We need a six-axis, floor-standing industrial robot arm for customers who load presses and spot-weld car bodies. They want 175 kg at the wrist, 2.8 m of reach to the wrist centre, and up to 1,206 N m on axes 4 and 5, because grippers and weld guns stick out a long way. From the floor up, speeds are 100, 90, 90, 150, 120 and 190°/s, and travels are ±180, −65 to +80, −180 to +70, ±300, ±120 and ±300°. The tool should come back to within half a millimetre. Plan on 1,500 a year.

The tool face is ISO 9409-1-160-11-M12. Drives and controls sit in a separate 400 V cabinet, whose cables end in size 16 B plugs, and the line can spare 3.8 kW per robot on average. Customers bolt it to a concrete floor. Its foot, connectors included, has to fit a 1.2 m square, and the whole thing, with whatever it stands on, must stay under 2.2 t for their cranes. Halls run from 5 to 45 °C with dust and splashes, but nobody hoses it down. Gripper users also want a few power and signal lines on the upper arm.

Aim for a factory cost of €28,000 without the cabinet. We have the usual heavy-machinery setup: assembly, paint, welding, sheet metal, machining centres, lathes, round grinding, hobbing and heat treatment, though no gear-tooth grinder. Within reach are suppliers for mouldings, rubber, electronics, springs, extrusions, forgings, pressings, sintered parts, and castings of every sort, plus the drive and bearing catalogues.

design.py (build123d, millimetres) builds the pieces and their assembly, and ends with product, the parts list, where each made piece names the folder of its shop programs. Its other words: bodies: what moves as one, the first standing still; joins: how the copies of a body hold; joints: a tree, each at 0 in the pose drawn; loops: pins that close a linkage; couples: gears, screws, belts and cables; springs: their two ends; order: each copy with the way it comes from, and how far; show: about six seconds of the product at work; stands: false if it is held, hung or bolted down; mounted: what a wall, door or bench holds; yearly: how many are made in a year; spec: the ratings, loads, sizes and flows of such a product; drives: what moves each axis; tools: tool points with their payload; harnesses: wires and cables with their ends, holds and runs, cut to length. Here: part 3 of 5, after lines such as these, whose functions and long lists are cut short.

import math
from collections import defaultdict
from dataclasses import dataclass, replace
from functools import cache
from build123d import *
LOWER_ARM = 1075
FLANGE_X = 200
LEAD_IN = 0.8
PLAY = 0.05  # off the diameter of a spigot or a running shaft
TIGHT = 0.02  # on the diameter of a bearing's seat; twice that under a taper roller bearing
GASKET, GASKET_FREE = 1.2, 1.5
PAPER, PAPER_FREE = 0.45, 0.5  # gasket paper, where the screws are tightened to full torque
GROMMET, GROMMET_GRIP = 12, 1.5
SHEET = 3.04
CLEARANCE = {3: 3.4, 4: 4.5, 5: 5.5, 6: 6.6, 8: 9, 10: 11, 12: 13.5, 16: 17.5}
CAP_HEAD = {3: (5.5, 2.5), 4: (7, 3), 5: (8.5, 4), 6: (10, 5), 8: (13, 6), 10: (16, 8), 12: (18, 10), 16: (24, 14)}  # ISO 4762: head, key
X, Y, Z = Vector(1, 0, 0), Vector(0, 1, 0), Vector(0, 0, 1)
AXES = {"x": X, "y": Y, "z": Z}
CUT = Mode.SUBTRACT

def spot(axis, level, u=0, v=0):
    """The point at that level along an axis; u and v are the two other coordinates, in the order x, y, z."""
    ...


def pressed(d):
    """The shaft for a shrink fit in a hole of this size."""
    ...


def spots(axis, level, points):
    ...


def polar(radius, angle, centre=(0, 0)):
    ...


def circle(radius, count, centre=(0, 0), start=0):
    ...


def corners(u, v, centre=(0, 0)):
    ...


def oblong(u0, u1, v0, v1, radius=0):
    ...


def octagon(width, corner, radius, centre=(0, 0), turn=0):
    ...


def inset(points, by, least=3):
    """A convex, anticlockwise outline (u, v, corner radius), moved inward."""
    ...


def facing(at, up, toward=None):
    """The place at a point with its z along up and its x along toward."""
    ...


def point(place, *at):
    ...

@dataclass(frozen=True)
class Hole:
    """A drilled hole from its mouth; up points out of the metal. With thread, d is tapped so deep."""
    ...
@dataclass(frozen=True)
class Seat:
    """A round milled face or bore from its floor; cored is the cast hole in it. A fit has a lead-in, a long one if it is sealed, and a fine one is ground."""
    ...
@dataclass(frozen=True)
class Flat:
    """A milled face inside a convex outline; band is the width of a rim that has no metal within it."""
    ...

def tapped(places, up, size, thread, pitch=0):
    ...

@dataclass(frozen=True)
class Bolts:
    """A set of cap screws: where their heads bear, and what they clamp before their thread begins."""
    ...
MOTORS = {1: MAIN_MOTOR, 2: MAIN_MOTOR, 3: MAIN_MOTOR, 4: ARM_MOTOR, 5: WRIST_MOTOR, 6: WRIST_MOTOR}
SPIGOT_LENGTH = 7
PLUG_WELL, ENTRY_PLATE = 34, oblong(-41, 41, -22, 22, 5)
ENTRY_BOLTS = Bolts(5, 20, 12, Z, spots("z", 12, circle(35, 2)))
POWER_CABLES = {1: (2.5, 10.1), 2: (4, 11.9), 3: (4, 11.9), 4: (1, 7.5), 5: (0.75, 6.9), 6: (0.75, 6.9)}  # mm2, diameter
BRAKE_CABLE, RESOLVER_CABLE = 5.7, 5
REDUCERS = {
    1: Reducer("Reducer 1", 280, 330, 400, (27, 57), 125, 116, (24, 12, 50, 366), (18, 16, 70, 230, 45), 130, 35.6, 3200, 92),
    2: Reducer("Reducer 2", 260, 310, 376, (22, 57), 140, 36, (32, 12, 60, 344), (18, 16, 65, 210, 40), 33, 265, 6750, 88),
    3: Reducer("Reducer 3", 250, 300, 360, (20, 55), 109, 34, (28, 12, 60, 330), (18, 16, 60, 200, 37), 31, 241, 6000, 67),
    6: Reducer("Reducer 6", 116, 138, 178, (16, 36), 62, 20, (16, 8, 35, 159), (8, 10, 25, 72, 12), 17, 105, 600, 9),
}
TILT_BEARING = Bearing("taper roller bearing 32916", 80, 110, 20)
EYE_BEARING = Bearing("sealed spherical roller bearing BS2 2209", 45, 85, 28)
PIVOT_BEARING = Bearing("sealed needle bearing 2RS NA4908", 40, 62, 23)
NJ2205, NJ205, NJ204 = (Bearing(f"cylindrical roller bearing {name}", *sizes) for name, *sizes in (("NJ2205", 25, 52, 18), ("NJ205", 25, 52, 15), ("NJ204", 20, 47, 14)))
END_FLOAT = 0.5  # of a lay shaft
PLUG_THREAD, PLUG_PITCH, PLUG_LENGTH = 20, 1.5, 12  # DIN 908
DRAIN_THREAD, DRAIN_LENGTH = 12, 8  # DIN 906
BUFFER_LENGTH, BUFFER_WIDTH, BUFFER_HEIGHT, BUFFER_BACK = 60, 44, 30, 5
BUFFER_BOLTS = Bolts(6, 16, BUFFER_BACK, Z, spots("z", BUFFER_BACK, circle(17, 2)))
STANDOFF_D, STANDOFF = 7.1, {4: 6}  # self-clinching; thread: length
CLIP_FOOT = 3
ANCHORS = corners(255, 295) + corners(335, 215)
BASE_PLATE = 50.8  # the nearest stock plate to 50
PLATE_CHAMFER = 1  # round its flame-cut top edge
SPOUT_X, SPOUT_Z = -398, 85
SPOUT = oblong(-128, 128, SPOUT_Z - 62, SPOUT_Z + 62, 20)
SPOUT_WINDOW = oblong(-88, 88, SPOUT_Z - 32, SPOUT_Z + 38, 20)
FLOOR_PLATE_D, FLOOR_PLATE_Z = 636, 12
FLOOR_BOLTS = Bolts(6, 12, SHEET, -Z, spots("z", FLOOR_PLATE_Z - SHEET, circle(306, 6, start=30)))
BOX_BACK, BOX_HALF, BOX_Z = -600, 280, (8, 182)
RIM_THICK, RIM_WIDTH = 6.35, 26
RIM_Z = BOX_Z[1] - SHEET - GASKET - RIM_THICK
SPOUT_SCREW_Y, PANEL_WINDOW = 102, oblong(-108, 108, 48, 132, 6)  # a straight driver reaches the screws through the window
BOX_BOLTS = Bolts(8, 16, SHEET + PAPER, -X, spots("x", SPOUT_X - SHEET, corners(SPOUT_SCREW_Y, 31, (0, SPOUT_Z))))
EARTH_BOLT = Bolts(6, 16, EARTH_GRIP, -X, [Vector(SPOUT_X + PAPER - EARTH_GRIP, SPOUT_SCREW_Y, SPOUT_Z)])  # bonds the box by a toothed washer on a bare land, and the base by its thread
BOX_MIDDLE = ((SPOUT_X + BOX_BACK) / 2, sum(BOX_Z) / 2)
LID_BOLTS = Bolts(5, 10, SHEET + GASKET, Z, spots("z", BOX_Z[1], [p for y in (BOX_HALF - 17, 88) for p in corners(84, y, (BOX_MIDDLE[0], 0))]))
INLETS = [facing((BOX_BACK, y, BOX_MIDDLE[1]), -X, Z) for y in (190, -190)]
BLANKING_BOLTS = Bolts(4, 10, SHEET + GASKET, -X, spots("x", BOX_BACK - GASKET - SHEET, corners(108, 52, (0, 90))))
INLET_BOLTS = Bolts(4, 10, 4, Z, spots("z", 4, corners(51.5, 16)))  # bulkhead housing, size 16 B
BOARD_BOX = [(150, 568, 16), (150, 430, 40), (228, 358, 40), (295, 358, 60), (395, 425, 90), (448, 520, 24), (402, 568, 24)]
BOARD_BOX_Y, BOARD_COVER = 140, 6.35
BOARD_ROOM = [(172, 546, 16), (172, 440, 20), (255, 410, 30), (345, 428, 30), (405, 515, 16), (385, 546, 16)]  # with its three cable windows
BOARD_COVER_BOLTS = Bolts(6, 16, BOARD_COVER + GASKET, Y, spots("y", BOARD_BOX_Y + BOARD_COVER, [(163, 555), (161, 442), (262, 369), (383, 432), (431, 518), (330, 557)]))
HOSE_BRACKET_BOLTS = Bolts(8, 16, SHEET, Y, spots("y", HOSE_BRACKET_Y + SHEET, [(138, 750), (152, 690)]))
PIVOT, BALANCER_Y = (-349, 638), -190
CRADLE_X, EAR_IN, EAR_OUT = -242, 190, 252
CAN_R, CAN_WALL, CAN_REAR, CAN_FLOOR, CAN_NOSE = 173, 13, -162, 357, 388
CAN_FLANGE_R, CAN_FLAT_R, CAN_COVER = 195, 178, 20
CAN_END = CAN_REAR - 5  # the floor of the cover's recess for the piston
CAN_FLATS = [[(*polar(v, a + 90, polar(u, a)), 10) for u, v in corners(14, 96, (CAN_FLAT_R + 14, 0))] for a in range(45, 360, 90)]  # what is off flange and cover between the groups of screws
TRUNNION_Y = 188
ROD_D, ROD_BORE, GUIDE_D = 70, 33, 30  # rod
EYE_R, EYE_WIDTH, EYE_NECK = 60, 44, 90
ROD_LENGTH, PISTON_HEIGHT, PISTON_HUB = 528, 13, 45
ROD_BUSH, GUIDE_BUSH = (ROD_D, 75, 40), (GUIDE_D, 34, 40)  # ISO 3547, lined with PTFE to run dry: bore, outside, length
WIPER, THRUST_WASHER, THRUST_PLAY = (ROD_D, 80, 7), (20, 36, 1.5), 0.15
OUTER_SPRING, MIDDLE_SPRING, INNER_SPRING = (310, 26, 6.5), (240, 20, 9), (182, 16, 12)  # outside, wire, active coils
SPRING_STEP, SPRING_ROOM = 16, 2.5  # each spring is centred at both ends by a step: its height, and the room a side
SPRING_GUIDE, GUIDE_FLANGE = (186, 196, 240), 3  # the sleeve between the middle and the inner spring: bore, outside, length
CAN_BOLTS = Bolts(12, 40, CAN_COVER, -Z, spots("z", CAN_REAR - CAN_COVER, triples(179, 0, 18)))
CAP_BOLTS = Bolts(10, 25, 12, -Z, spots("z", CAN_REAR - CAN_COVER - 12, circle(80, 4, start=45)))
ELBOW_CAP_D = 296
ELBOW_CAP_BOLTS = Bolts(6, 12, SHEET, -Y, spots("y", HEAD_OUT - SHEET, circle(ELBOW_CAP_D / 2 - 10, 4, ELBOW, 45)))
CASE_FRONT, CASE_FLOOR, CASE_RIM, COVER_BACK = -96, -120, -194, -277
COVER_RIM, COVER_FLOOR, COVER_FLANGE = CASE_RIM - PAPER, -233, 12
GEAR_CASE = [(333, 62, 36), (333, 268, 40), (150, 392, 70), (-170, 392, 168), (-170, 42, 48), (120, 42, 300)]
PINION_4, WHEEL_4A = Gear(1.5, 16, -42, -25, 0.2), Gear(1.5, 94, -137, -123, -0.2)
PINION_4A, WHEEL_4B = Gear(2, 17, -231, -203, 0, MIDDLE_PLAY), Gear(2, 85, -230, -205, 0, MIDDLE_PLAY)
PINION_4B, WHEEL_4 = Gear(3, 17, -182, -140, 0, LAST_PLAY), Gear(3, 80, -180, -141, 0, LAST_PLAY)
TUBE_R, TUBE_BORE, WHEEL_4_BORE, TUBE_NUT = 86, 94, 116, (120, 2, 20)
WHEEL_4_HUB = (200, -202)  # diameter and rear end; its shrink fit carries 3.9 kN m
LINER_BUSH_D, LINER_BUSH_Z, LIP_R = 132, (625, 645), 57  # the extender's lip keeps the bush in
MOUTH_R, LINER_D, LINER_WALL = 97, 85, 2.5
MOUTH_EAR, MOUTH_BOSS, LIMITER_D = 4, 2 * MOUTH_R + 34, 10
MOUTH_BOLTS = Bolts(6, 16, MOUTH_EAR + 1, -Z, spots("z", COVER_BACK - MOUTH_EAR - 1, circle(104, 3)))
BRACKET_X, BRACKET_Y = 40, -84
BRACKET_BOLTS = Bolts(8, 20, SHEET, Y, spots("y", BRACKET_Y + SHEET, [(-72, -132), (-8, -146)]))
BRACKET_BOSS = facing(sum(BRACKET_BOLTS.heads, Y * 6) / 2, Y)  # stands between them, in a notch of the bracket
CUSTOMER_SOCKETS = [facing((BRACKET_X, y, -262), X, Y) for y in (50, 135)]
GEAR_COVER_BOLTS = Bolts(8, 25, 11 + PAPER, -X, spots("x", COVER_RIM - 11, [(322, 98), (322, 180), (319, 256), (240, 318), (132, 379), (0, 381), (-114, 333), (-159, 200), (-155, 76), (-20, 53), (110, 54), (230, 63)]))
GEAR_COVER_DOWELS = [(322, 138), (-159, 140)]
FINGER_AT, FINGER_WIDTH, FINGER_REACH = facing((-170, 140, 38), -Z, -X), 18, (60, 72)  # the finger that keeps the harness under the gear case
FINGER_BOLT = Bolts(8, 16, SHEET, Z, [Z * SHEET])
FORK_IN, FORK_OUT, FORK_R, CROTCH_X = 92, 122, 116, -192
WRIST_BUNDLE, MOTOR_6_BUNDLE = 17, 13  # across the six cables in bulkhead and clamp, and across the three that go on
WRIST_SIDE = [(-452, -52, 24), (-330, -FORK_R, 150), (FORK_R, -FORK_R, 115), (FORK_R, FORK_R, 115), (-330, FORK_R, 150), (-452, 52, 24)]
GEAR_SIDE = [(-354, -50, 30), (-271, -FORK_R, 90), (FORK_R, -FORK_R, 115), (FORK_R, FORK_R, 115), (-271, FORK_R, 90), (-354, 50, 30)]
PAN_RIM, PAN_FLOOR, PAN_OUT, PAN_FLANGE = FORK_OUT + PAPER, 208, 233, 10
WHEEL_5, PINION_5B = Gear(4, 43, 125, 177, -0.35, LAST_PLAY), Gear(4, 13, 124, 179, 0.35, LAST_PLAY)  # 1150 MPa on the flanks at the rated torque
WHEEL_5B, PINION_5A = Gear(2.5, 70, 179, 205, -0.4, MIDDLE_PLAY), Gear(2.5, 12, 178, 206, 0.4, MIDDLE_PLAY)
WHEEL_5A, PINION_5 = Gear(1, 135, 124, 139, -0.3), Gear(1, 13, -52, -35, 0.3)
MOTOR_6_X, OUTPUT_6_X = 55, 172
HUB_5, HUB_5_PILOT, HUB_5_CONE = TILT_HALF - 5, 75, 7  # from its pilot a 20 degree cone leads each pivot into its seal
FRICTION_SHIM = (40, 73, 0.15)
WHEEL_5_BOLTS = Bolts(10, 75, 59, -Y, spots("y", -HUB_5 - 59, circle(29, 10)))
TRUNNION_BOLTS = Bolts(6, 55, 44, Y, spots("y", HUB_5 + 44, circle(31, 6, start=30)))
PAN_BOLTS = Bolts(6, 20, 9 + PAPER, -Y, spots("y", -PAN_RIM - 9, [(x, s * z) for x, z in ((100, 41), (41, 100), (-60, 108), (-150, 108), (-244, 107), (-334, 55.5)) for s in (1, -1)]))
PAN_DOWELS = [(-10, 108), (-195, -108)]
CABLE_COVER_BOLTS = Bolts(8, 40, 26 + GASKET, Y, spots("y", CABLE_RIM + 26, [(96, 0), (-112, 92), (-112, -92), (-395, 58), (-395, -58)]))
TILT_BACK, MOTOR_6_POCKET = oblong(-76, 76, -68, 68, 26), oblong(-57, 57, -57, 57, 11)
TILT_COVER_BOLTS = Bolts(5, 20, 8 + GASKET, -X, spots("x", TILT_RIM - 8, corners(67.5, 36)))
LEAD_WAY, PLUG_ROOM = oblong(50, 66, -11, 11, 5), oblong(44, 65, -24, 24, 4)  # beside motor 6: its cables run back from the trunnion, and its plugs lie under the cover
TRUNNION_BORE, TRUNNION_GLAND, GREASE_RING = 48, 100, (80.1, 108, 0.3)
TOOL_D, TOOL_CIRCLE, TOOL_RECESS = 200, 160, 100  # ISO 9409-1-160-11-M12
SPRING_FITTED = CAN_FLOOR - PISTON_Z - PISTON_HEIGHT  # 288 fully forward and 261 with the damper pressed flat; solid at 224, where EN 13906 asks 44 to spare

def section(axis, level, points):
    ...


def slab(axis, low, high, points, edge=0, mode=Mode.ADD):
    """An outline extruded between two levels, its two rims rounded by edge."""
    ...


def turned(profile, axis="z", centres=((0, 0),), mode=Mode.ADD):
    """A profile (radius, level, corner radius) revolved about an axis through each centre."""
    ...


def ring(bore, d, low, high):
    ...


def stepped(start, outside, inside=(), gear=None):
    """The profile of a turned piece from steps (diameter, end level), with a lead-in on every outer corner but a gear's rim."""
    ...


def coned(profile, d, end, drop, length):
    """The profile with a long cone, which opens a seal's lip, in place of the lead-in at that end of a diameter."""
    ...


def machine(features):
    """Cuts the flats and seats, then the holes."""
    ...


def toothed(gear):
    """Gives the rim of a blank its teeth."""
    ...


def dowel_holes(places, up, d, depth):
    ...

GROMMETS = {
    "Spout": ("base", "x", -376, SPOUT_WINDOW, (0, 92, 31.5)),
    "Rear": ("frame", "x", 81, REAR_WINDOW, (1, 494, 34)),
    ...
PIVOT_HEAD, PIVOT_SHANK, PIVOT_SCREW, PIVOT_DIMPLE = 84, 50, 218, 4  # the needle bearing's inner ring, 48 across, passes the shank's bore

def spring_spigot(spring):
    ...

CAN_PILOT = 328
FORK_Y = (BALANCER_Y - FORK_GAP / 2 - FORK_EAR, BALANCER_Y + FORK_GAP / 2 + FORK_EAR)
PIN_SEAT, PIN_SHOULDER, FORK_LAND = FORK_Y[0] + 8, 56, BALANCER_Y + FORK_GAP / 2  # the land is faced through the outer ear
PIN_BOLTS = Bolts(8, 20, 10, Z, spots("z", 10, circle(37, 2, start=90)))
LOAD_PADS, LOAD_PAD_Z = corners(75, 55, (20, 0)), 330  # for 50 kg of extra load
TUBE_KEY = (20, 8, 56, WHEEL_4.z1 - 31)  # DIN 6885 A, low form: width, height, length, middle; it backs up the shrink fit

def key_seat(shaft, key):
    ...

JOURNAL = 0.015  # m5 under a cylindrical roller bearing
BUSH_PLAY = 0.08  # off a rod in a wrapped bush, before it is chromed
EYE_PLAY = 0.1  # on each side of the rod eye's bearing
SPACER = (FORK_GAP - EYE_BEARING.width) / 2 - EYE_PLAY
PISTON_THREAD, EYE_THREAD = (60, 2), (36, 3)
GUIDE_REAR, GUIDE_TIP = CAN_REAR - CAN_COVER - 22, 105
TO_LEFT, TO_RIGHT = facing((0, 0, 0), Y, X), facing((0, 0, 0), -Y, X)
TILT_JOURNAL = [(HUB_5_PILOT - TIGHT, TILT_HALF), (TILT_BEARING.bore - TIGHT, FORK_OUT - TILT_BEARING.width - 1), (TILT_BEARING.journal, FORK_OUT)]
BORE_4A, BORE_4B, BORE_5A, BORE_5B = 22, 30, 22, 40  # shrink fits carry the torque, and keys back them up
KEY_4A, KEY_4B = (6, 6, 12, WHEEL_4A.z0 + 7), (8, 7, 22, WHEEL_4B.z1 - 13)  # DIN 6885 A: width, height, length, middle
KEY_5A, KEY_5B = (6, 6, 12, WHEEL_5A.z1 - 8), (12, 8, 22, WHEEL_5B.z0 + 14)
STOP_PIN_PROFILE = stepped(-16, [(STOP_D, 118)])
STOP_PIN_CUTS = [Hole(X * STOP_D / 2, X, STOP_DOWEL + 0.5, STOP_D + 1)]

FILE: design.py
def make_stop_pin():
    """Tips over to either side, so that axis 1 is stopped only beyond half a turn."""
    with BuildPart() as pin:
        turned(STOP_PIN_PROFILE)
        machine(STOP_PIN_CUTS)
    return pin.part


THRUST_Y = TRUNNION_Y - PIVOT_BEARING.width - END_FLOAT - 1  # the floor behind the needle bearing
PIVOT_PIN_PROFILE = stepped(THRUST_Y + THRUST_WASHER[2] + THRUST_PLAY, [(PIVOT_BEARING.journal, TRUNNION_Y), (PIVOT_SHANK - PLAY, EAR_OUT - 10), (PIVOT_HEAD, EAR_OUT)])
PIVOT_PIN_CUTS = [Hole(Vector(PIVOT_SHANK / 2, 0, PIVOT_SCREW), X, 10.5, PIVOT_DIMPLE)]


def make_pivot_pin():
    """Carries the balancer in an ear of the cradle; its end bears on a thrust washer, and a set screw enters its side."""
    with BuildPart() as pin:
        turned(PIVOT_PIN_PROFILE)
        machine(PIVOT_PIN_CUTS)
    return pin.part


CRANK_PIN_STEPS = [(EYE_BEARING.bore - TIGHT, PIN_SEAT - BALANCER_Y + EYE_BEARING.width / 2 + EYE_PLAY), (PIN_SHOULDER - TIGHT, 0)]
CRANK_PIN_PROFILE = stepped(PIN_SEAT - FORK_Y[1], [*CRANK_PIN_STEPS, (PIVOT_HEAD + 6, PIN_BOLTS.grip)])
CRANK_PIN_CUTS = PIN_BOLTS.clear()


def make_crank_pin():
    """Holds the rod eye in the fork of the lower arm, between its shoulder and the spacer."""
    with BuildPart() as pin:
        turned(CRANK_PIN_PROFILE)
        machine(CRANK_PIN_CUTS)
    return pin.part


EYE_SPACER_PROFILE = stepped(0, [(PIN_SHOULDER - 2, SPACER)], [(EYE_BEARING.bore + 0.2, SPACER)])


def make_eye_spacer():
    """Lies between the rod eye's bearing and the faced land of the fork."""
    with BuildPart() as spacer:
        turned(EYE_SPACER_PROFILE)
    return spacer.part


ROD_STEPS = stepped(0, [(PISTON_THREAD[0], PISTON_HUB), (ROD_D - BUSH_PLAY, ROD_LENGTH)], [GUIDE_BUSH[1:], (ROD_BORE, ROD_LENGTH - 8), (EYE_THREAD[0] + 1, ROD_LENGTH)])
PISTON_ROD_PROFILE = coned([(r, z) for r, z in ROD_STEPS if not ROD_BORE < 2 * r < GUIDE_BUSH[1]], ROD_D - BUSH_PLAY, ROD_LENGTH, 1.5, -4)
PISTON_ROD_CUTS = [Hole(Z * ROD_LENGTH, Z, EYE_THREAD[0], 60, 52, EYE_THREAD[1]), Hole(Vector(ROD_D / 2, 0, PISTON_HUB + 20), X, 4, 20)]


def make_piston_rod():
    """Hollow and vented, so that it slides over the guide pin."""
    with BuildPart() as rod:
        turned(PISTON_ROD_PROFILE)
        machine(PISTON_ROD_CUTS)
    return rod.part


PISTON_STEPS = [(OUTER_SPRING[0] - 4, PISTON_HEIGHT), (spring_spigot(OUTER_SPRING), PISTON_HEIGHT + SPRING_STEP), (spring_spigot(INNER_SPRING), PISTON_HUB)]
PISTON_PROFILE = stepped(0, PISTON_STEPS, [(PISTON_THREAD[0], 38), (PISTON_THREAD[0] + 4, PISTON_HUB)])


def make_piston():
    """Seats the three springs."""
    with BuildPart() as piston:
        turned(PISTON_PROFILE)
    return piston.part


ROD_EYE_PROFILE = [(0, -EYE_NECK - 46), (15.5, -EYE_NECK - 46), (EYE_THREAD[0] / 2, -EYE_NECK - 43.5), (EYE_THREAD[0] / 2, -EYE_NECK), (32, -EYE_NECK), (32, -46), (0, -46)]
ROD_EYE_RING = [(0, -EYE_WIDTH / 2 - 3), (EYE_R - 3, -EYE_WIDTH / 2 - 3), (EYE_R, 0), (EYE_R - 3, EYE_WIDTH / 2 + 3), (0, EYE_WIDTH / 2 + 3)]
ROD_EYE_CUTS = [*[Flat("y", side, side * EYE_WIDTH / 2, oblong(-66, 66, -EYE_NECK - 4, 66, 26), EYE_R - EYE_WIDTH / 2) for side in (1, -1)], Seat(-Y * (EYE_WIDTH / 2 + 1), Y, EYE_BEARING.d - 8, 9),
                Seat(-Y * EYE_BEARING.width / 2, Y, EYE_BEARING.seat, (EYE_WIDTH + EYE_BEARING.width) / 2, fit=True, fine=True)]


def make_rod_eye():
    """Screws into the rod and carries the spherical roller bearing."""
    with BuildPart() as eye:
        turned(ROD_EYE_PROFILE)
        turned(ROD_EYE_RING, "y")
        machine(ROD_EYE_CUTS)
    return eye.part


GUIDE_IN, GUIDE_OUT, GUIDE_END = SPRING_GUIDE[0] / 2, SPRING_GUIDE[1] / 2, -SPRING_GUIDE[2]
SPRING_GUIDE_PROFILE = [(GUIDE_OUT - 1.8, GUIDE_END), (GUIDE_OUT, GUIDE_END + 12), (GUIDE_OUT, 0), (MIDDLE_SPRING[0] / 2, 0), (MIDDLE_SPRING[0] / 2, GUIDE_FLANGE),
                        (GUIDE_IN, GUIDE_FLANGE), (GUIDE_IN, GUIDE_END + 12), (GUIDE_IN + 1.8, GUIDE_END)]


def make_spring_guide():
    """Keeps the middle and the inner spring straight and apart: what stands out of it is too short to buckle. The middle spring presses its flange to the floor."""
    with BuildPart() as guide:
        turned(SPRING_GUIDE_PROFILE)
    return guide.part


GUIDE_PIN_PROFILE = stepped(GUIDE_REAR, [(38, GUIDE_REAR + 6), (pressed(32), CAN_END), (GUIDE_D - BUSH_PLAY, GUIDE_TIP)])


def make_guide_pin():
    """Keeps rod and piston in line."""
    with BuildPart() as pin:
        turned(GUIDE_PIN_PROFILE)
        turned([(0, GUIDE_TIP - 4), (2.3, GUIDE_TIP), (0, GUIDE_TIP)], mode=CUT)
    return pin.part


CAP_FACE, CAP_CONE = CAN_REAR - CAN_COVER - CAP_BOLTS.grip, (39, 55)
GUIDE_CAP_BLANK = stepped(GUIDE_REAR, [(2 * CAP_CONE[1], CAP_FACE), (196, CAN_REAR - CAN_COVER), (110 - PLAY, CAN_END)], [(38.5, GUIDE_REAR + 6), (32, CAN_END)])
GUIDE_CAP_PROFILE = [(CAP_CONE[0], GUIDE_REAR), *GUIDE_CAP_BLANK[2:]]
GUIDE_CAP_CUTS = CAP_BOLTS.clear()


def make_guide_cap():
    """Closes the middle of the balancer cover and holds the guide pin."""
    with BuildPart() as cap:
        turned(GUIDE_CAP_PROFILE)
        machine(GUIDE_CAP_CUTS)
    return cap.part


BALANCER_COVER_PROFILE = stepped(CAN_REAR - CAN_COVER, [(2 * CAN_FLANGE_R - 2, CAN_REAR), (CAN_PILOT - 2 * PLAY, CAN_REAR + 5)], [(110, CAN_END), (CAN_PILOT - 12, CAN_REAR + 5)])
BALANCER_COVER_CUTS = [*[Flat("z", -1, CAN_REAR + 0.5, outline, CAN_COVER + 0.5) for outline in CAN_FLATS], *CAN_BOLTS.clear(), *tapped([at + Z * CAP_BOLTS.grip for at in CAP_BOLTS.heads], -Z, CAP_BOLTS.size, CAN_COVER + 9)]


def make_balancer_cover():
    """Closes the rear of the balancer."""
    with BuildPart() as cover:
        turned(BALANCER_COVER_PROFILE)
        machine(BALANCER_COVER_CUTS)
    return cover.part


MOUTH_FACE = [(r, COVER_BACK - height, *corner) for r, height, *corner in ((MOUTH_R, 0), (MOUTH_R - 0.6, 36, 18), (47.5, 36, 30), (LINER_D / 2 - 0.5, 3))]
MOUTH_BACK = [(r, COVER_BACK - height, *corner) for r, height, *corner in ((LINER_D / 2 + 0.02, 3), (LINER_D / 2 + 0.1, -4), (LINER_D / 2 + 2.85, -4), (LINER_D / 2 + 3.1, 3), (50.4, 32.5, 26.5), (MOUTH_R - 4.1, 32.5, 14.5), (MOUTH_R - 3.5, 0))]
CABLE_MOUTH_CUTS = [replace(hole, d=LIMITER_D + 0.5) for hole in MOUTH_BOLTS.clear()]


def mouth_ears():
    ear = Solid.extrude_taper(section("z", COVER_BACK, oblong(MOUTH_R - 3, MOUTH_R + 17, -10, 10, 4)[::-1]), -Z * MOUTH_EAR, 2)
    return [ear.rotate(Axis.Z, 120 * k) for k in range(3)]


def make_cable_mouth():
    """Leads the harness into the upper arm without a sharp edge."""
    with BuildPart() as mouth:
        turned(MOUTH_FACE + MOUTH_BACK)
        add(mouth_ears())
        machine(CABLE_MOUTH_CUTS)
    return mouth.part

def pivot_profile(*steps):
    """A pivot of the tilt housing, with a cone from its pilot up to its seal's track."""
    (pilot, start), (track, _), _ = TILT_JOURNAL
    return [p for p in coned(stepped(*steps), track, start, LEAD_IN, HUB_5_CONE) if p[1] != start or p[0] <= pilot / 2]


TRUNNION_END = HUB_5 + TRUNNION_BOLTS.grip
TRUNNION_PROFILE = pivot_profile(HUB_5, [*TILT_JOURNAL[:2], (TILT_BEARING.journal, FORK_OUT + GREASE_RING[2]), (89, TRUNNION_END)], [(TRUNNION_BORE, TRUNNION_END)])
TRUNNION_CUTS = TRUNNION_BOLTS.moved(TO_LEFT.inverse()).clear()


def make_trunnion():
    """The hollow left pivot of the tilt housing; the cables of motor 6 pass through it."""
    with BuildPart() as trunnion:
        turned(TRUNNION_PROFILE)
        machine(TRUNNION_CUTS)
    return trunnion.part


TOOL_FLANGE_PROFILE = stepped(OUTPUT_6_X - 4, [(136, OUTPUT_6_X + 4), (TOOL_D, FLANGE_X)], [(REDUCERS[6].carrier, OUTPUT_6_X), (40, OUTPUT_6_X + REDUCERS[6].output_bolts.grip), (TOOL_RECESS, FLANGE_X)])
TOOL_FLANGE_CUTS = [*REDUCERS[6].output_bolts.moved(facing(Z * OUTPUT_6_X, -Z, X)).clear(), *tapped(spots("z", FLANGE_X, circle(TOOL_CIRCLE / 2, 12, start=90)[1:]), Z, 12, 28),
                    *dowel_holes([Vector(0, TOOL_CIRCLE / 2, FLANGE_X)], Z, 12, 14)]


def make_tool_flange():
    """ISO 9409-1-160-11-M12."""
    with BuildPart() as flange:
        turned(TOOL_FLANGE_PROFILE)
        machine(TOOL_FLANGE_CUTS)
    return flange.part


SHAFT_4A_PROFILE = stepped(COVER_FLOOR - NJ204.width, [(NJ204.bore + JOURNAL, COVER_FLOOR), (26, PINION_4A.z0), (2 * PINION_4A.tip, PINION_4A.z1), (28, WHEEL_4A.z0), (pressed(BORE_4A), CASE_FLOOR - 1),
                                                      (NJ204.bore + JOURNAL, CASE_FLOOR - 1 + NJ204.width)], gear=PINION_4A)
SHAFT_4A_CUTS = [key_seat(BORE_4A, KEY_4A)]


def make_shaft_4a():
    """First lay shaft of axis 4."""
    with BuildPart() as shaft:
        turned(SHAFT_4A_PROFILE)
        machine(SHAFT_4A_CUTS)
        toothed(PINION_4A)
    return shaft.part


SHAFT_4B_PROFILE = stepped(COVER_FLOOR - NJ205.width, [(NJ205.bore + JOURNAL, COVER_FLOOR), (pressed(BORE_4B), WHEEL_4B.z1), (40, PINION_4B.z0), (2 * PINION_4B.tip, PINION_4B.z1), (32, CASE_FLOOR - 1),
                                                      (NJ205.bore + JOURNAL, CASE_FLOOR - 1 + NJ205.width)], gear=PINION_4B)
SHAFT_4B_CUTS = [key_seat(BORE_4B, KEY_4B)]


def make_shaft_4b():
    """Second lay shaft of axis 4."""
    with BuildPart() as shaft:
        turned(SHAFT_4B_PROFILE)
        machine(SHAFT_4B_CUTS)
        toothed(PINION_4B)
    return shaft.part


SHAFT_5A_PROFILE = stepped(FORK_OUT - NJ204.width, [(NJ204.bore + JOURNAL, FORK_OUT), (pressed(BORE_5A), WHEEL_5A.z1), (25, PINION_5A.z0), (2 * PINION_5A.tip, PINION_5A.z1), (25, PAN_FLOOR),
                                                   (NJ204.bore + JOURNAL, PAN_FLOOR + NJ204.width)], gear=PINION_5A)
SHAFT_5A_CUTS = [key_seat(BORE_5A, KEY_5A)]


def make_shaft_5a():
    """First lay shaft of axis 5."""
    with BuildPart() as shaft:
        turned(SHAFT_5A_PROFILE)
        machine(SHAFT_5A_CUTS)
        toothed(PINION_5A)
    return shaft.part


SHAFT_5B_PROFILE = stepped(FORK_OUT - NJ2205.width, [(NJ2205.bore + JOURNAL, FORK_OUT), (32, PINION_5B.z0), (2 * PINION_5B.tip, PINION_5B.z1), (pressed(BORE_5B), PAN_FLOOR - 2), (32, PAN_FLOOR),
                                                    (NJ2205.bore + JOURNAL, PAN_FLOOR + NJ2205.width)], gear=PINION_5B)
SHAFT_5B_CUTS = [key_seat(BORE_5B, KEY_5B)]


def make_shaft_5b():
    """Second lay shaft of axis 5."""
    with BuildPart() as shaft:
        turned(SHAFT_5B_PROFILE)
        machine(SHAFT_5B_CUTS)
        toothed(PINION_5B)
    return shaft.part


WHEEL_5_PROFILE = pivot_profile(HUB_5 + FRICTION_SHIM[2], [*TILT_JOURNAL, (89, WHEEL_5.z0), (2 * WHEEL_5.tip, WHEEL_5.z1)], [(0, HUB_5 + WHEEL_5_BOLTS.grip), (78, WHEEL_5.z1)], WHEEL_5)
WHEEL_5_CUTS = WHEEL_5_BOLTS.moved(TO_RIGHT.inverse()).clear()


def make_wheel_5():
    """The last wheel of axis 5; its hub is the right pivot of the tilt housing."""
    with BuildPart() as wheel:
        turned(WHEEL_5_PROFILE)
        machine(WHEEL_5_CUTS)
        toothed(WHEEL_5)
    return wheel.part


def wheel_profile(gear, bore, hub=None):
    """A hub is its diameter and the level at which it begins."""
    start, steps = (hub[1], [(hub[0], gear.z0)]) if hub else (gear.z0, [])
    return stepped(start, [*steps, (2 * gear.tip, gear.z1)], [(bore, gear.z1)], gear)


def keyway_top(bore, key):
    return bore / 2 + key[1] / 2 - 0.2


def keyed_wheel(gear, bore, key, hub=None):
    with BuildPart() as wheel:
        turned(wheel_profile(gear, bore, hub))
        slab("z", gear.z0 - 30, gear.z1 + 1, oblong(0, keyway_top(bore, key), -key[0] / 2, key[0] / 2), mode=CUT)
        toothed(gear)
    return wheel.part


def make_wheel_4():
    return keyed_wheel(WHEEL_4, WHEEL_4_BORE, TUBE_KEY, WHEEL_4_HUB)


def make_wheel_4a():
    return keyed_wheel(WHEEL_4A, BORE_4A, KEY_4A)


def make_wheel_4b():
    return keyed_wheel(WHEEL_4B, BORE_4B, KEY_4B)


def make_wheel_5a():
    return keyed_wheel(WHEEL_5A, BORE_5A, KEY_5A)


def make_wheel_5b():
    return keyed_wheel(WHEEL_5B, BORE_5B, KEY_5B)


LINER_Z = (COVER_BACK - 3, LINER_BUSH_Z[1] + 8)
LINER_PLAY = 0.6  # in and round the bush: room for the acetal to grow by 45 K
LINER_BUSH_R, LINER_BUSH_END = (LINER_D + LINER_PLAY) / 2, LINER_BUSH_Z[1] + 0.8  # 0.2 short of the lip
LINER_BUSH_PROFILE = [*[p for p in stepped(LINER_BUSH_Z[0], [(LINER_BUSH_D - LINER_PLAY, LINER_BUSH_END)]) if p[0]],
                      (LINER_BUSH_R + LEAD_IN, LINER_BUSH_END), (LINER_BUSH_R, LINER_BUSH_END - LEAD_IN), (LINER_BUSH_R, LINER_BUSH_Z[0] + 9), (LINER_BUSH_R + 9, LINER_BUSH_Z[0])]


def make_cable_liner():
    """Stands still inside the turning tube."""
    with BuildPart() as liner:
        turned(ring(LINER_D - 2 * LINER_WALL, LINER_D, *LINER_Z))
    return liner.part


def make_liner_bush():
    """Shut in between the tube's shoulder and the extender's lip, it carries the liner's front end, which its cone finds."""
    with BuildPart() as bush:
        turned(LINER_BUSH_PROFILE)
    return bush.part


def coil(outside, wire, _):
    with BuildPart() as spring:
        turned(ring(outside - 2 * wire, outside, 0, SPRING_FITTED))
    return spring.part


def make_outer_spring():
    return coil(*OUTER_SPRING)


def make_middle_spring():
    return coil(*MIDDLE_SPRING)


def make_inner_spring():
    return coil(*INNER_SPRING)


# ================================================================ sheet pieces, gaskets and boards
@dataclass(frozen=True)
class Blank:
    """A flat piece: its outline, its round holes (u, v, diameter) and its windows."""
    outline: list
    thickness: float
    holes: list
    windows: tuple = ()


def plan(at, axis):
    return tuple(c for name, c in zip("xyz", at) if name != axis)


def holes_for(bolts, axis):
    return [(*plan(at, axis), CLEARANCE[bolts.size]) for at in bolts.heads]


def clinch_holes(bolts):
    """For the standoffs that give these screws their thread in sheet."""
    return [Hole(at - bolts.up * bolts.grip, bolts.up, STANDOFF_D, SHEET + 1) for at in bolts.heads]


def disc(d):
    return oblong(-d / 2, d / 2, -d / 2, d / 2, d / 2)


def lay(blank, axis="z", level=0):
    slab(axis, level, level + blank.thickness, blank.outline)
    for window in blank.windows:
        slab(axis, level, level + blank.thickness, window, mode=CUT)
    machine([Hole(spot(axis, level + blank.thickness, u, v), AXES[axis], d, blank.thickness + 0.5) for u, v, d in blank.holes])


def fold(axis, low, high, centre, start):
    """A right-angled bend of the sheet about centre, anticlockwise from the angle start; its inner radius is one thickness."""
    arcs = [[polar(r, start, centre), (*polar(r * math.sqrt(2), start + 45, centre), r), polar(r, start + 90, centre)] for r in (SHEET, 2 * SHEET)]
    slab(axis, low, high, arcs[0] + arcs[1][::-1])


def flat_piece(blank, cuts=()):
    with BuildPart() as piece:
        lay(blank)
        machine(cuts)
    return piece.part


BOARD = 1.6
BRAKE_BOARD_AT, MEASURING_BOARD_AT = (300, 520), (265, 467)
BRAKE_BOARD = Blank(oblong(-80, 80, -20, 20, 5), BOARD, [(*p, 3.2) for p in corners(75, 15) + [(0, -15)]])
MEASURING_BOARD = Blank(oblong(-73, 73, -29, 29, 5), BOARD, [(*p, 3.2) for p in corners(68, 24)])
BOARD_POST = 20
BUTTON_PITCH, BUTTON_ROW = 15, (327, 530)
BUTTONS = [(BUTTON_ROW[0] + BUTTON_PITCH * (k - 2.5), BUTTON_ROW[1]) for k in range(6)]
SWITCH_HEIGHT = 7.4
BRAKE_BOARD_PLACE = facing(spot("y", BOARD_BOX_Y - BOARD_POST, *BRAKE_BOARD_AT), -Y, X)
MEASURING_BOARD_PLACE = facing(spot("y", BOARD_BOX_Y - BOARD_POST, *MEASURING_BOARD_AT), -Y, X)
BOARD_BOLTS = Bolts(3, 6, BOARD, -Y, [point(place, u, v, BOARD) for place, board in ((BRAKE_BOARD_PLACE, BRAKE_BOARD), (MEASURING_BOARD_PLACE, MEASURING_BOARD)) for u, v, _ in board.holes])
BATTERY_AT = (258, 440)
COVER_FACE = BOARD_BOX_Y + BOARD_COVER
BATTERY_WINDOW = oblong(BATTERY_AT[0] - 34, BATTERY_AT[0] + 34, BATTERY_AT[1] - 16, BATTERY_AT[1] + 16, 5)
BATTERY_LID_BOLTS = Bolts(5, 10, SHEET + GASKET, Y, spots("y", COVER_FACE + GASKET + SHEET, circle(46, 2, BATTERY_AT)))
GUARD_Z, GUARD_X, GUARD_SPACER = 503, (315, 405), (5.3, 10, 8)
GUARD_Y, GUARD_TOP, GUARD_END = COVER_FACE + GUARD_SPACER[2], 546, 264
GUARD_BOLTS = Bolts(5, 20, GUARD_SPACER[2] + SHEET, Y, spots("y", GUARD_Y + SHEET, [(x, 522) for x in (GUARD_END + 8, GUARD_X[1] - 19)]))
FLOOR_PLATE = Blank(disc(FLOOR_PLATE_D), SHEET, holes_for(FLOOR_BOLTS, "z"))
ELBOW_CAP = Blank(disc(ELBOW_CAP_D), SHEET, holes_for(ELBOW_CAP_BOLTS.moved(Pos(0, 0, -LOWER_ARM)), "y"))
BOX_LID = Blank(oblong(BOX_BACK - 22, SPOUT_X, -BOX_HALF, BOX_HALF, 6), SHEET, holes_for(LID_BOLTS, "z"))
BLANKING_PLATE = Blank(inset([(*plan(at, "x"), 0) for at in BLANKING_BOLTS.heads], -10), SHEET, holes_for(BLANKING_BOLTS, "x"))  # over the opening for the user's own inlets
BLANKING_GASKET = Blank(BLANKING_PLATE.outline, GASKET_FREE, BLANKING_PLATE.holes, [PANEL_WINDOW])
CONNECTOR_PLATE = Blank(oblong(-BOX_HALF, BOX_HALF, BOX_Z[0] + SHEET, RIM_Z), SHEET, [],
                        [oblong(p.position.Y - 17.5, p.position.Y + 17.5, BOX_MIDDLE[1] - 41, BOX_MIDDLE[1] + 41, 2) for p in INLETS] + BLANKING_GASKET.windows)
BOX_RIM = Blank(oblong(BOX_BACK, SPOUT_X, -BOX_HALF, BOX_HALF), RIM_THICK, [], [inset(oblong(BOX_BACK, SPOUT_X, -BOX_HALF, BOX_HALF), RIM_WIDTH, 8)])
BOX_RIM_CUTS = tapped([Vector(p.X, p.Y, RIM_THICK) for p in LID_BOLTS.heads], Z, LID_BOLTS.size, 9)
BOX_END = Blank([(BOX_BACK + SHEET, BOX_Z[0] + SHEET), (SPOUT_X - SHEET, BOX_Z[0] + SHEET, SHEET), (SPOUT_X - SHEET, RIM_Z), (BOX_BACK + SHEET, RIM_Z)], SHEET, [])
ON_PANEL = facing((BOX_BACK, 0, 0), X, Y)
CONNECTOR_PLATE_CUTS = [hole for p in INLETS for hole in clinch_holes(INLET_BOLTS.moved(ON_PANEL.inverse() * p))] + clinch_holes(BLANKING_BOLTS.moved(ON_PANEL.inverse()))
BOARD_COVER_BLANK = Blank(BOARD_BOX, BOARD_COVER, holes_for(BOARD_COVER_BOLTS, "y") + [(*p, 10) for p in BUTTONS], [BATTERY_WINDOW])
ON_COVER = facing((0, COVER_FACE, 0), -Y, X)
BOARD_COVER_CUTS = [*tapped([Vector(p.X, p.Z, 0) for p in BATTERY_LID_BOLTS.heads + GUARD_BOLTS.heads], -Z, 5, 9), *tapped([Vector(p.X, p.Z, BOARD_COVER) for p in BOARD_BOLTS.heads], Z, 3, 8)]
BATTERY_LID = Blank(oblong(BATTERY_AT[0] - 56, BATTERY_AT[0] + 56, BATTERY_AT[1] - 32, BATTERY_AT[1] + 24, 12), SHEET, holes_for(BATTERY_LID_BOLTS, "y"))
GEAR_CASE_GASKET = Blank(inset(GEAR_CASE, 1), PAPER_FREE, holes_for(GEAR_COVER_BOLTS, "x") + [(*p, 8.5) for p in GEAR_COVER_DOWELS], [inset(GEAR_CASE, 21)])
WRIST_GASKET = Blank(inset(GEAR_SIDE, 1), PAPER_FREE, holes_for(PAN_BOLTS, "y") + [(*p, 8.5) for p in PAN_DOWELS], [inset(GEAR_SIDE, 20)])
BOARD_GASKET = Blank(inset(BOARD_BOX, 1), GASKET_FREE, holes_for(BOARD_COVER_BOLTS, "y"), [BOARD_ROOM])
BATTERY_GASKET = Blank(inset(BATTERY_LID.outline, 1), GASKET_FREE, BATTERY_LID.holes, [BATTERY_WINDOW])
SPOUT_GASKET = Blank(inset(SPOUT, 1), PAPER_FREE, holes_for(BOX_BOLTS, "x") + holes_for(EARTH_BOLT, "x"), [inset(SPOUT_WINDOW, -4)])
LID_GASKET = Blank(BOX_RIM.outline, GASKET_FREE, BOX_LID.holes, BOX_RIM.windows)
CABLE_COVER_GASKET = Blank(WRIST_SIDE, GASKET_FREE, holes_for(CABLE_COVER_BOLTS, "y"), [inset(WRIST_SIDE, 34, 8)])
TILT_WINDOW = [*MOTOR_6_POCKET[:2], (MOTOR_6_POCKET[1][0], PLUG_ROOM[1][1], 3), *PLUG_ROOM[1:3], (MOTOR_6_POCKET[2][0], PLUG_ROOM[2][1], 3), *MOTOR_6_POCKET[2:]]
TILT_GASKET = Blank(inset(TILT_BACK, 1), GASKET_FREE, holes_for(TILT_COVER_BOLTS, "x"), [TILT_WINDOW])
TRUNNION_GROMMET = Blank(disc(TRUNNION_BORE + GROMMET_GRIP), GROMMET, [(0, 0, MOTOR_6_BUNDLE)])  # grips the cables of motor 6; its slit is left off


BASE_PLATE_BLANK = Blank([(-585, -490, -45), (190, -490, 150), (425, -335, 80), (425, 335, 80), (190, 490, 150), (-585, 490, -45)], BASE_PLATE, [(0, 0, FLOOR_PLATE_D + 14)])
FOUNDATION_HOLES, LEVELLING_HOLES = ([Vector(x, side * y, BASE_PLATE) for x, y in row for side in (1, -1)] for row in (((-500, 460), (-115, 460), (265, 400)), ((-540, 340), (-290, 460), (85, 460))))
BASE_PLATE_CUTS = [*[Hole(at, Z, 25, BASE_PLATE + 2) for at in FOUNDATION_HOLES], *tapped(LEVELLING_HOLES, Z, 20, BASE_PLATE + 5), *tapped(spots("z", BASE_PLATE, ANCHORS), Z, 24, BASE_PLATE + 6)]


def make_base_plate():
    with BuildPart() as plate:
        lay(BASE_PLATE_BLANK)
        chamfer(plate.faces().sort_by(Axis.Z)[-1].outer_wire().edges(), PLATE_CHAMFER)
        machine(BASE_PLATE_CUTS)
    return plate.part


def make_floor_plate():
    return flat_piece(FLOOR_PLATE)


def make_elbow_cap():
    return flat_piece(ELBOW_CAP)


def make_box_lid():
    return flat_piece(BOX_LID)


def make_connector_plate():
    return flat_piece(CONNECTOR_PLATE, CONNECTOR_PLATE_CUTS)


def make_blanking_plate():
    return flat_piece(BLANKING_PLATE)


def make_blanking_gasket():
    return flat_piece(BLANKING_GASKET)


def make_board_cover():
    return flat_piece(BOARD_COVER_BLANK, BOARD_COVER_CUTS)


def make_battery_lid():
    return flat_piece(BATTERY_LID)


def make_gear_case_gasket():
    return flat_piece(GEAR_CASE_GASKET)


def make_wrist_gasket():
    return flat_piece(WRIST_GASKET)


def make_board_gasket():
    return flat_piece(BOARD_GASKET)


def make_battery_gasket():
    return flat_piece(BATTERY_GASKET)


def make_spout_gasket():
    return flat_piece(SPOUT_GASKET)


def make_lid_gasket():
    return flat_piece(LID_GASKET)


def make_cable_cover_gasket():
    return flat_piece(CABLE_COVER_GASKET)


def make_tilt_gasket():
    return flat_piece(TILT_GASKET)


def make_trunnion_grommet():
    return flat_piece(TRUNNION_GROMMET)


def grommet_blank(name):
    """Its slit is closed when fitted, and is left off."""
    *_, window, hole = GROMMETS[name]
    return Blank(inset(window, -GROMMET_GRIP), GROMMET, [hole])


def make_spout_grommet():
    return flat_piece(grommet_blank("Spout"))


def make_rear_grommet():
    return flat_piece(grommet_blank("Rear"))


def make_left_grommet():
    return flat_piece(grommet_blank("Left"))


def make_right_grommet():
    return flat_piece(grommet_blank("Right"))


def make_wrist_grommet():
    return flat_piece(grommet_blank("Wrist"))


def make_brake_board():
    return flat_piece(BRAKE_BOARD)


def make_measuring_board():
    return flat_piece(MEASURING_BOARD)


TRAY_BEND = (SPOUT_X - 2 * SHEET, BOX_Z[0] + 2 * SHEET)
TRAY_FLOOR = Blank(oblong(BOX_BACK, TRAY_BEND[0], -BOX_HALF, BOX_HALF), SHEET, [])
TRAY_WALL = Blank(oblong(-BOX_HALF, BOX_HALF, TRAY_BEND[1], RIM_Z), SHEET, SPOUT_GASKET.holes, SPOUT_GASKET.windows)


def make_box_tray():
    with BuildPart() as tray:
        lay(TRAY_FLOOR, "z", BOX_Z[0])
        fold("y", -BOX_HALF, BOX_HALF, TRAY_BEND, -90)
        lay(TRAY_WALL, "x", SPOUT_X - SHEET)
    return tray.part


def make_box_end():
    return flat_piece(BOX_END)


def make_box_rim():
    return flat_piece(BOX_RIM, BOX_RIM_CUTS)


BRACKET_BEND, BRACKET_Z = (BRACKET_X - 2 * SHEET, BRACKET_Y + 2 * SHEET), (-240, -165)
BRACKET_LIP_Y, BRACKET_LIP_X = (-40, 186), BRACKET_X - 26
BRACKET_LIP = Blank([(BRACKET_LIP_X, BRACKET_LIP_Y[0], 4), (BRACKET_BEND[0], BRACKET_LIP_Y[0]), (BRACKET_BEND[0], BRACKET_LIP_Y[1]), (BRACKET_LIP_X, BRACKET_LIP_Y[1], -12)], SHEET, [])
BRACKET_NOTCH = [(BRACKET_BOSS.position.X + u, BRACKET_BOSS.position.Z + v, radius) for u, v, radius in ((16, 20, 4), (16, -16, 15), (-16, -16, 15), (-16, 23, 4))]
BRACKET_TAB = Blank([(BRACKET_BEND[0], BRACKET_Z[0]), (BRACKET_BEND[0], BRACKET_Z[1]), (16, BRACKET_Z[1], 4), (10, -122, 8), *BRACKET_NOTCH, (-95, -112, 8), (-95, -160, 8), (0, BRACKET_Z[0], 8)], SHEET, holes_for(BRACKET_BOLTS, "y"))
BRACKET_PLATE = Blank([(BRACKET_BEND[1], BRACKET_Z[1]), (BRACKET_BEND[1], BRACKET_Z[0]), (-66, BRACKET_Z[0], 4), (-66, -335, 8), (BRACKET_LIP_Y[1], -335, 8), (BRACKET_LIP_Y[1], BRACKET_Z[1])], SHEET,
                      [(*plan(p.position, "x"), 25) for p in CUSTOMER_SOCKETS], [oblong(-36, -2, -305, -235, 4)])


def make_customer_bracket():
    with BuildPart() as bracket:
        lay(BRACKET_TAB, "y", BRACKET_Y)
        fold("z", *BRACKET_Z, BRACKET_BEND, -90)
        lay(BRACKET_PLATE, "x", BRACKET_X - SHEET)
        fold("y", *BRACKET_LIP_Y, (BRACKET_BEND[0], BRACKET_Z[1]), 0)
        lay(BRACKET_LIP, "z", BRACKET_Z[1] + SHEET)
    return bracket.part


GUARD_BEND = (GUARD_Y + 2 * SHEET, GUARD_Z + SHEET)
GUARD_FACE = Blank([(GUARD_X[0], GUARD_BEND[1]), (GUARD_X[1], GUARD_BEND[1]), (GUARD_X[1], GUARD_TOP, 10), (GUARD_END, GUARD_TOP, 6), (GUARD_END, GUARD_Z + 10, 6), (GUARD_X[0], GUARD_Z + 10, 2)],
                   SHEET, holes_for(GUARD_BOLTS, "y"), [oblong(BUTTONS[0][0] - 8, BUTTONS[-1][0] + 8, BUTTON_ROW[1] - 8, BUTTON_ROW[1] + 8, 7)])
GUARD_LEDGE = Blank([(GUARD_X[0], GUARD_BEND[0]), (GUARD_X[1], GUARD_BEND[0]), (GUARD_X[1], COVER_FACE + 48, 14), (GUARD_X[0], COVER_FACE + 48, 14)], SHEET, [])


def make_button_guard():
    """The six brake release buttons lie 6 mm deep in its slot, where only a fingertip reaches them."""
    with BuildPart() as guard:
        lay(GUARD_FACE, "y", GUARD_Y)
        fold("x", *GUARD_X, GUARD_BEND, 180)
        lay(GUARD_LEDGE, "z", GUARD_Z - SHEET)
    return guard.part


FINGER_BEND = (FINGER_REACH[0] - 2 * SHEET, 2 * SHEET)
FINGER_FOOT = Blank([(-11, -FINGER_WIDTH / 2, 5), (FINGER_BEND[0], -FINGER_WIDTH / 2), (FINGER_BEND[0], FINGER_WIDTH / 2), (-11, FINGER_WIDTH / 2, 5)], SHEET, holes_for(FINGER_BOLT, "z"))
FINGER_TIP = Blank([(-FINGER_WIDTH / 2, FINGER_BEND[1]), (FINGER_WIDTH / 2, FINGER_BEND[1]), (FINGER_WIDTH / 2, FINGER_REACH[1], 5), (-FINGER_WIDTH / 2, FINGER_REACH[1], 5)], SHEET, [])


def make_cable_guide():
    with BuildPart() as guide:
        lay(FINGER_FOOT)
        fold("y", -FINGER_WIDTH / 2, FINGER_WIDTH / 2, FINGER_BEND, -90)
        lay(FINGER_TIP, "x", FINGER_REACH[0] - SHEET)
    return guide.part


HOSE_BRACKET = Blank([(172, 770, 8), (20, 770, 8), (20, 700, 8), (90, 685, 20), (125, 640, 8), (168, 668, 8)], SHEET, holes_for(HOSE_BRACKET_BOLTS, "y"), [oblong(x, x + 8, 715, 755, 3) for x in (36, 76)])


def make_hose_bracket():
    return flat_piece(HOSE_BRACKET)


# ================================================================ bought pieces
def hexagon(across):
    return circle(across / math.sqrt(3), 6)


def make_screw(size, length):
    head, key = CAP_HEAD[size]
    tip = 0.1 * min(size, 6)
    with BuildPart() as screw:
        turned([(0, -length), (size / 2 - tip, -length), (size / 2, tip - length), (size / 2, 0), (head / 2, 0), (head / 2, 0.9 * size), (head / 2 - 0.09 * size, size), (0, size)])
        slab("z", 0.45 * size, size, hexagon(key), mode=CUT)
    return screw.part


def make_anchor_screw():
    """ISO 4017, M24 x 80."""
    with BuildPart() as screw:
        turned([(0, -80), (12, -80, -0.6), (12, 0), (17.5, 0), (21, 2.4), (21, 12.6), (17.5, 15), (0, 15)])
        slab("z", -81, 16, hexagon(36), mode=Mode.INTERSECT)
    return screw.part


def make_set_screw():
    with BuildPart() as screw:
        turned(stepped(-30, [(10, 0)]))
        slab("z", -5, 0, hexagon(5), mode=CUT)
    return screw.part


def make_oil_plug():
    with BuildPart() as plug:
        turned(stepped(-PLUG_LENGTH, [(PLUG_THREAD, 0), (26, 5)]))
        slab("z", -3, 5, hexagon(10), mode=CUT)
    return plug.part


def make_drain_plug():
    with BuildPart() as plug:
        turned(stepped(-DRAIN_LENGTH, [(DRAIN_THREAD, 0)]))
        slab("z", -4, 0, hexagon(6), mode=CUT)
    return plug.part


def make_limiter():
    """Takes a screw's load through an ear of the cable mouth."""
    with BuildPart() as sleeve:
        turned(ring(6.4, LIMITER_D, 0, MOUTH_BOLTS.grip))
        turned(ring(6.4, 13, 0, MOUTH_BOLTS.grip - MOUTH_EAR))
    return sleeve.part


def make_ring(bore, d, height):
    with BuildPart() as piece:
        turned(ring(bore, d, 0, height))
    return piece.part


def make_friction_shim():
    with BuildPart() as shim:
        add(make_ring(*FRICTION_SHIM))
        turned(ring(0, CLEARANCE[WHEEL_5_BOLTS.size], 0, 1), centres=[plan(at, "y") for at in WHEEL_5_BOLTS.heads], mode=CUT)
    return shim.part


def bearing_ring(bore, d, width):
    with BuildPart() as race:
        turned(stepped(0, [(d, width)], [(bore, width)]))
    return race.part


def make_inner_ring(bearing):
    return bearing_ring(bearing.bore, bearing.bore + 0.32 * (bearing.d - bearing.bore), bearing.width)


def make_outer_ring(bearing):
    """With its rolling elements."""
    return bearing_ring(bearing.bore + 0.32 * (bearing.d - bearing.bore) + 0.1, bearing.d, bearing.width)


def make_lip_seal(shaft, bore, width):
    r, rim = shaft / 2, bore / 2
    with BuildPart() as seal:
        turned([(r + 1, 0), (rim, 0), (rim, width), (rim - 2, width), (rim - 2, 2), (r + 3, 2), (r + 3, width - 1), (r, width - 1), (r, width - 3), (r + 1, width - 4)])
    return seal.part


def make_wiper():
    r, rim, width = WIPER[0] / 2, WIPER[1] / 2, WIPER[2]
    with BuildPart() as wiper:
        turned([(r + 1, 0), (rim, 0), (rim, width - 2), (r + 2.5, width - 2), (r + 0.8, width), (r, width), (r, width - 1), (r + 1, width - 3)])
    return wiper.part


def make_o_ring(bore, cord):
    with BuildPart() as seal:
        Torus((bore + cord) / 2, cord / 2)
    return seal.part


def make_key(key):
    width, height, length, _ = key
    with BuildPart() as piece:
        slab("x", 0, height, oblong(-width / 2, width / 2, -length / 2, length / 2, width / 2))
    return piece.part


def make_lock_nut():
    size, _, height = TUBE_NUT
    with BuildPart() as nut:
        turned(stepped(0, [(145, height)], [(size, height)]))
        for axis in "xy":
            for side in (1, -1):
                slab(axis, side * 67.5, side * 77, oblong(-6, 6, 0, height), mode=CUT)
    return nut.part


def damper_layer(low, high, hole, edge=0):
    with BuildPart() as layer:
        slab("z", low, high, oblong(-BUFFER_LENGTH / 2, BUFFER_LENGTH / 2, -BUFFER_WIDTH / 2, BUFFER_WIDTH / 2, 4), edge)
        turned(ring(0, hole, low, high), centres=[plan(at, "z") for at in BUFFER_BOLTS.heads], mode=CUT)
    return layer.part


def make_damper():
    return damper_layer(BUFFER_BACK, BUFFER_HEIGHT, CAP_HEAD[BUFFER_BOLTS.size][0] + 1, 1.5)


def make_damper_back():
    return damper_layer(0, BUFFER_BACK, CLEARANCE[BUFFER_BOLTS.size])


def clip_eye(bore):
    return Vector(bore / 2 + 14, 0, bore / 2 + CLIP_FOOT)


def make_clip(bore):
    """Rubber-lined clamp, DIN 3016."""
    eye = plan(clip_eye(bore), "y")
    with BuildPart() as clip:
        slab("z", 0, CLIP_FOOT, [(-9, -10, 6), (eye[0] - 2, -10), (eye[0] - 2, 10), (-9, 10, 6)])
        turned(ring(bore, bore + 2 * CLIP_FOOT - 0.4, -10, 10), "y", [eye])
        machine([Hole(Z * CLIP_FOOT, Z, CLEARANCE[6], 4)])
    return clip.part


def make_board_post():
    with BuildPart() as post:
        slab("z", 0, BOARD_POST, hexagon(5.5))
        turned(ring(0, 3, -5, 0))
        turned(ring(0, 3, BOARD_POST - 7, BOARD_POST), mode=CUT)
    return post.part


def make_button():
    """A sealed plunger with 2 mm of travel, 0.6 mm clear of its switch on the brake board."""
    tip = BOARD_COVER + BOARD_POST - SWITCH_HEIGHT - 0.6
    with BuildPart() as button:
        turned([(0, -5), (7, -5, 3), (7, 0), (5.7, 0), (5.7, BOARD_COVER + 2), (2.5, BOARD_COVER + 2), (2.5, tip), (0, tip)])
    return button.part


CELL_D, CELL_LENGTH, CELL_Z = 15, 54, 9.5


def make_battery():
    with BuildPart() as pack:
        turned(stepped(-CELL_LENGTH / 2, [(CELL_D, CELL_LENGTH / 2)]), "x", [(0, CELL_Z)])
    return pack.part


def make_battery_clip():
    with BuildPart() as clip:
        slab("z", 0, 1.5, oblong(-13, 13, -10, 10, 3))
        turned(ring(CELL_D, CELL_D + 3, -10, 10), "x", [(0, CELL_Z)])
        slab("z", CELL_Z + 4.5, 20, oblong(-11, 11, -10, 10), mode=CUT)
    return clip.part


def make_inlet():
    """Bulkhead housing, size 16 B, with its insert and locking lever."""
    with BuildPart() as inlet:
        slab("z", 0, 4, oblong(-56.5, 56.5, -21.5, 21.5, 4))
        slab("z", 4, 29, oblong(-46, 46, -21, 21, 5))
        slab("z", 14, 29, oblong(-41, 41, -17, 17, 3), mode=CUT)
        slab("z", -14, 0, oblong(-39, 39, -16.5, 16.5, 2))
        slab("y", 20, 32, oblong(-40, 40, 16, 42, 5), edge=2)
        machine(INLET_BOLTS.clear())
    return inlet.part


def make_feed_through():
    with BuildPart() as socket:
        turned(stepped(-22, [(22, -14), (25, 0), (44, 5), (27, 24)]))
    return socket.part


def make_feed_through_nut():
    with BuildPart() as nut:
        slab("z", 0, 5, hexagon(32))
        turned(ring(0, 25, 0, 5), mode=CUT)
    return nut.part


OUTLET_BOLTS = Bolts(12, 20, 6, Z, spots("z", LOAD_PAD_Z + 6, LOAD_PADS))

OUTLETS = [Vector(86, y, LOAD_PAD_Z + 24) for y in (-19, 19)]


def make_outlet_box():
    """Where the user's tool takes its power and signals."""
    with BuildPart() as box:
        slab("z", LOAD_PAD_Z, LOAD_PAD_Z + 6, oblong(-70, 110, -70, 70, 12))
        slab("z", LOAD_PAD_Z + 3, LOAD_PAD_Z + 42, oblong(-40, 80, -40, 40, 6), edge=2)
        turned(ring(0, 27, 78, OUTLETS[0].X), "x", [plan(p, "x") for p in OUTLETS])
        machine(OUTLET_BOLTS.clear())
    return box.part


# ---------------------------------------------------------------- inside a motor
O_RING_Z = -3.5
SHAFT_END, SPLINE = -16, 30


def motor_levels(motor):
    """Where the stator begins and ends, where the brake ends, and where the cover begins."""
    return [round(f * motor.length) for f in (0.14, 0.56, 0.70, 0.79)]


def make_motor_case(motor):
    w, (_, _, brake, cover) = motor.width, motor_levels(motor)
    lip, seat = motor.shaft / 2 + 5, motor.shaft + 4
    with BuildPart() as case:
        slab("z", motor.flange, cover, octagon(w, 0.2 * w, 5))
        turned(ring(0, 2.6 * motor.screw, motor.flange, cover), centres=[plan(p, "z") for p in motor.bolts.heads], mode=CUT)
        slab("z", 0, motor.flange, octagon(w, 0.07 * w, 3))
        turned(stepped(-SPIGOT_LENGTH, [(motor.spigot - PLAY, 2)]))
        turned(ring(motor.spigot - 3, motor.spigot + 1, O_RING_Z - 1.35, O_RING_Z + 1.35), mode=CUT)
        turned([(0, -9), (lip, -9), (lip, 2), (seat, 2), (seat, 16), (0.43 * w, 22), (0.43 * w, brake), (seat, brake), (seat, brake + 14), (lip, brake + 14), (lip, cover), (0, cover)], mode=CUT)
        machine(motor.bolts.clear())
    return case.part


def make_motor_cover(motor):
    w, start = motor.width, motor_levels(motor)[3]
    with BuildPart() as cover:
        slab("z", start, motor.length, octagon(w, 0.2 * w, 5), edge=2)
        turned(ring(0, 2.6 * motor.screw, start, motor.length), centres=[plan(p, "z") for p in motor.bolts.heads], mode=CUT)
        turned(ring(0, 0.8 * w, start, motor.length - 5), mode=CUT)
        for centre in circle(0.51 * w, 4, start=31):  # the heads of its four sunk screws
            turned(ring(0.05 * w, 0.065 * w, motor.length - 4, motor.length), centres=[centre], mode=CUT)
            slab("z", motor.length - 3, motor.length, circle(0.014 * w, 6, centre), mode=CUT)
        add(socket_block(motor).moved(motor.entry))
        if motor.boxed:
            add(Solid.extrude(section("z", 0, oblong(-28, 28, -17, 17, 5)), -Z * PLUG_WELL).moved(motor.entry), mode=CUT)
            machine(ENTRY_BOLTS.moved(motor.entry).tapped())
    return cover.part


def socket_block(motor):
    """The wall round the well, or a wrist motor's three angled headers, which open toward its flange."""
    with BuildPart() as block:
        if motor.boxed:
            slab("z", -PLUG_WELL - 8, -3, ENTRY_PLATE)
        else:
            slab("z", -1, 11.5, oblong(-22, 22, 0, 20, 2))
    return block.part


def make_cable_entry(axis):
    """Shuts a motor's well; each cable has a sealing insert of its own, which grips its jacket."""
    with BuildPart() as plate:
        slab("z", 0, ENTRY_BOLTS.grip, ENTRY_PLATE, edge=1)
        machine([*ENTRY_BOLTS.clear(), *[Hole(Vector(at.X, 0, ENTRY_BOLTS.grip), Z, d, ENTRY_BOLTS.grip + 1) for at, d in zip(MOTORS[axis].sockets, (POWER_CABLES[axis][1], BRAKE_CABLE, RESOLVER_CABLE))]])
    return plate.part


def make_stator(motor):
    w, (start, end, _, _) = motor.width, motor_levels(motor)
    with BuildPart() as stator:
        turned(ring(0.5 * w, 0.86 * w, start + 12, end - 12))
        turned(oblong(0.27 * w, 0.39 * w, start, end, 5))
    return stator.part


def make_motor_brake(motor):
    w, (_, start, end, _) = motor.width, motor_levels(motor)
    with BuildPart() as brake:
        turned(stepped(start + 2, [(0.7 * w, start + 7), (0.62 * w, start + 11), (0.76 * w, end)], [(motor.shaft + 0.2, end)]))
    return brake.part
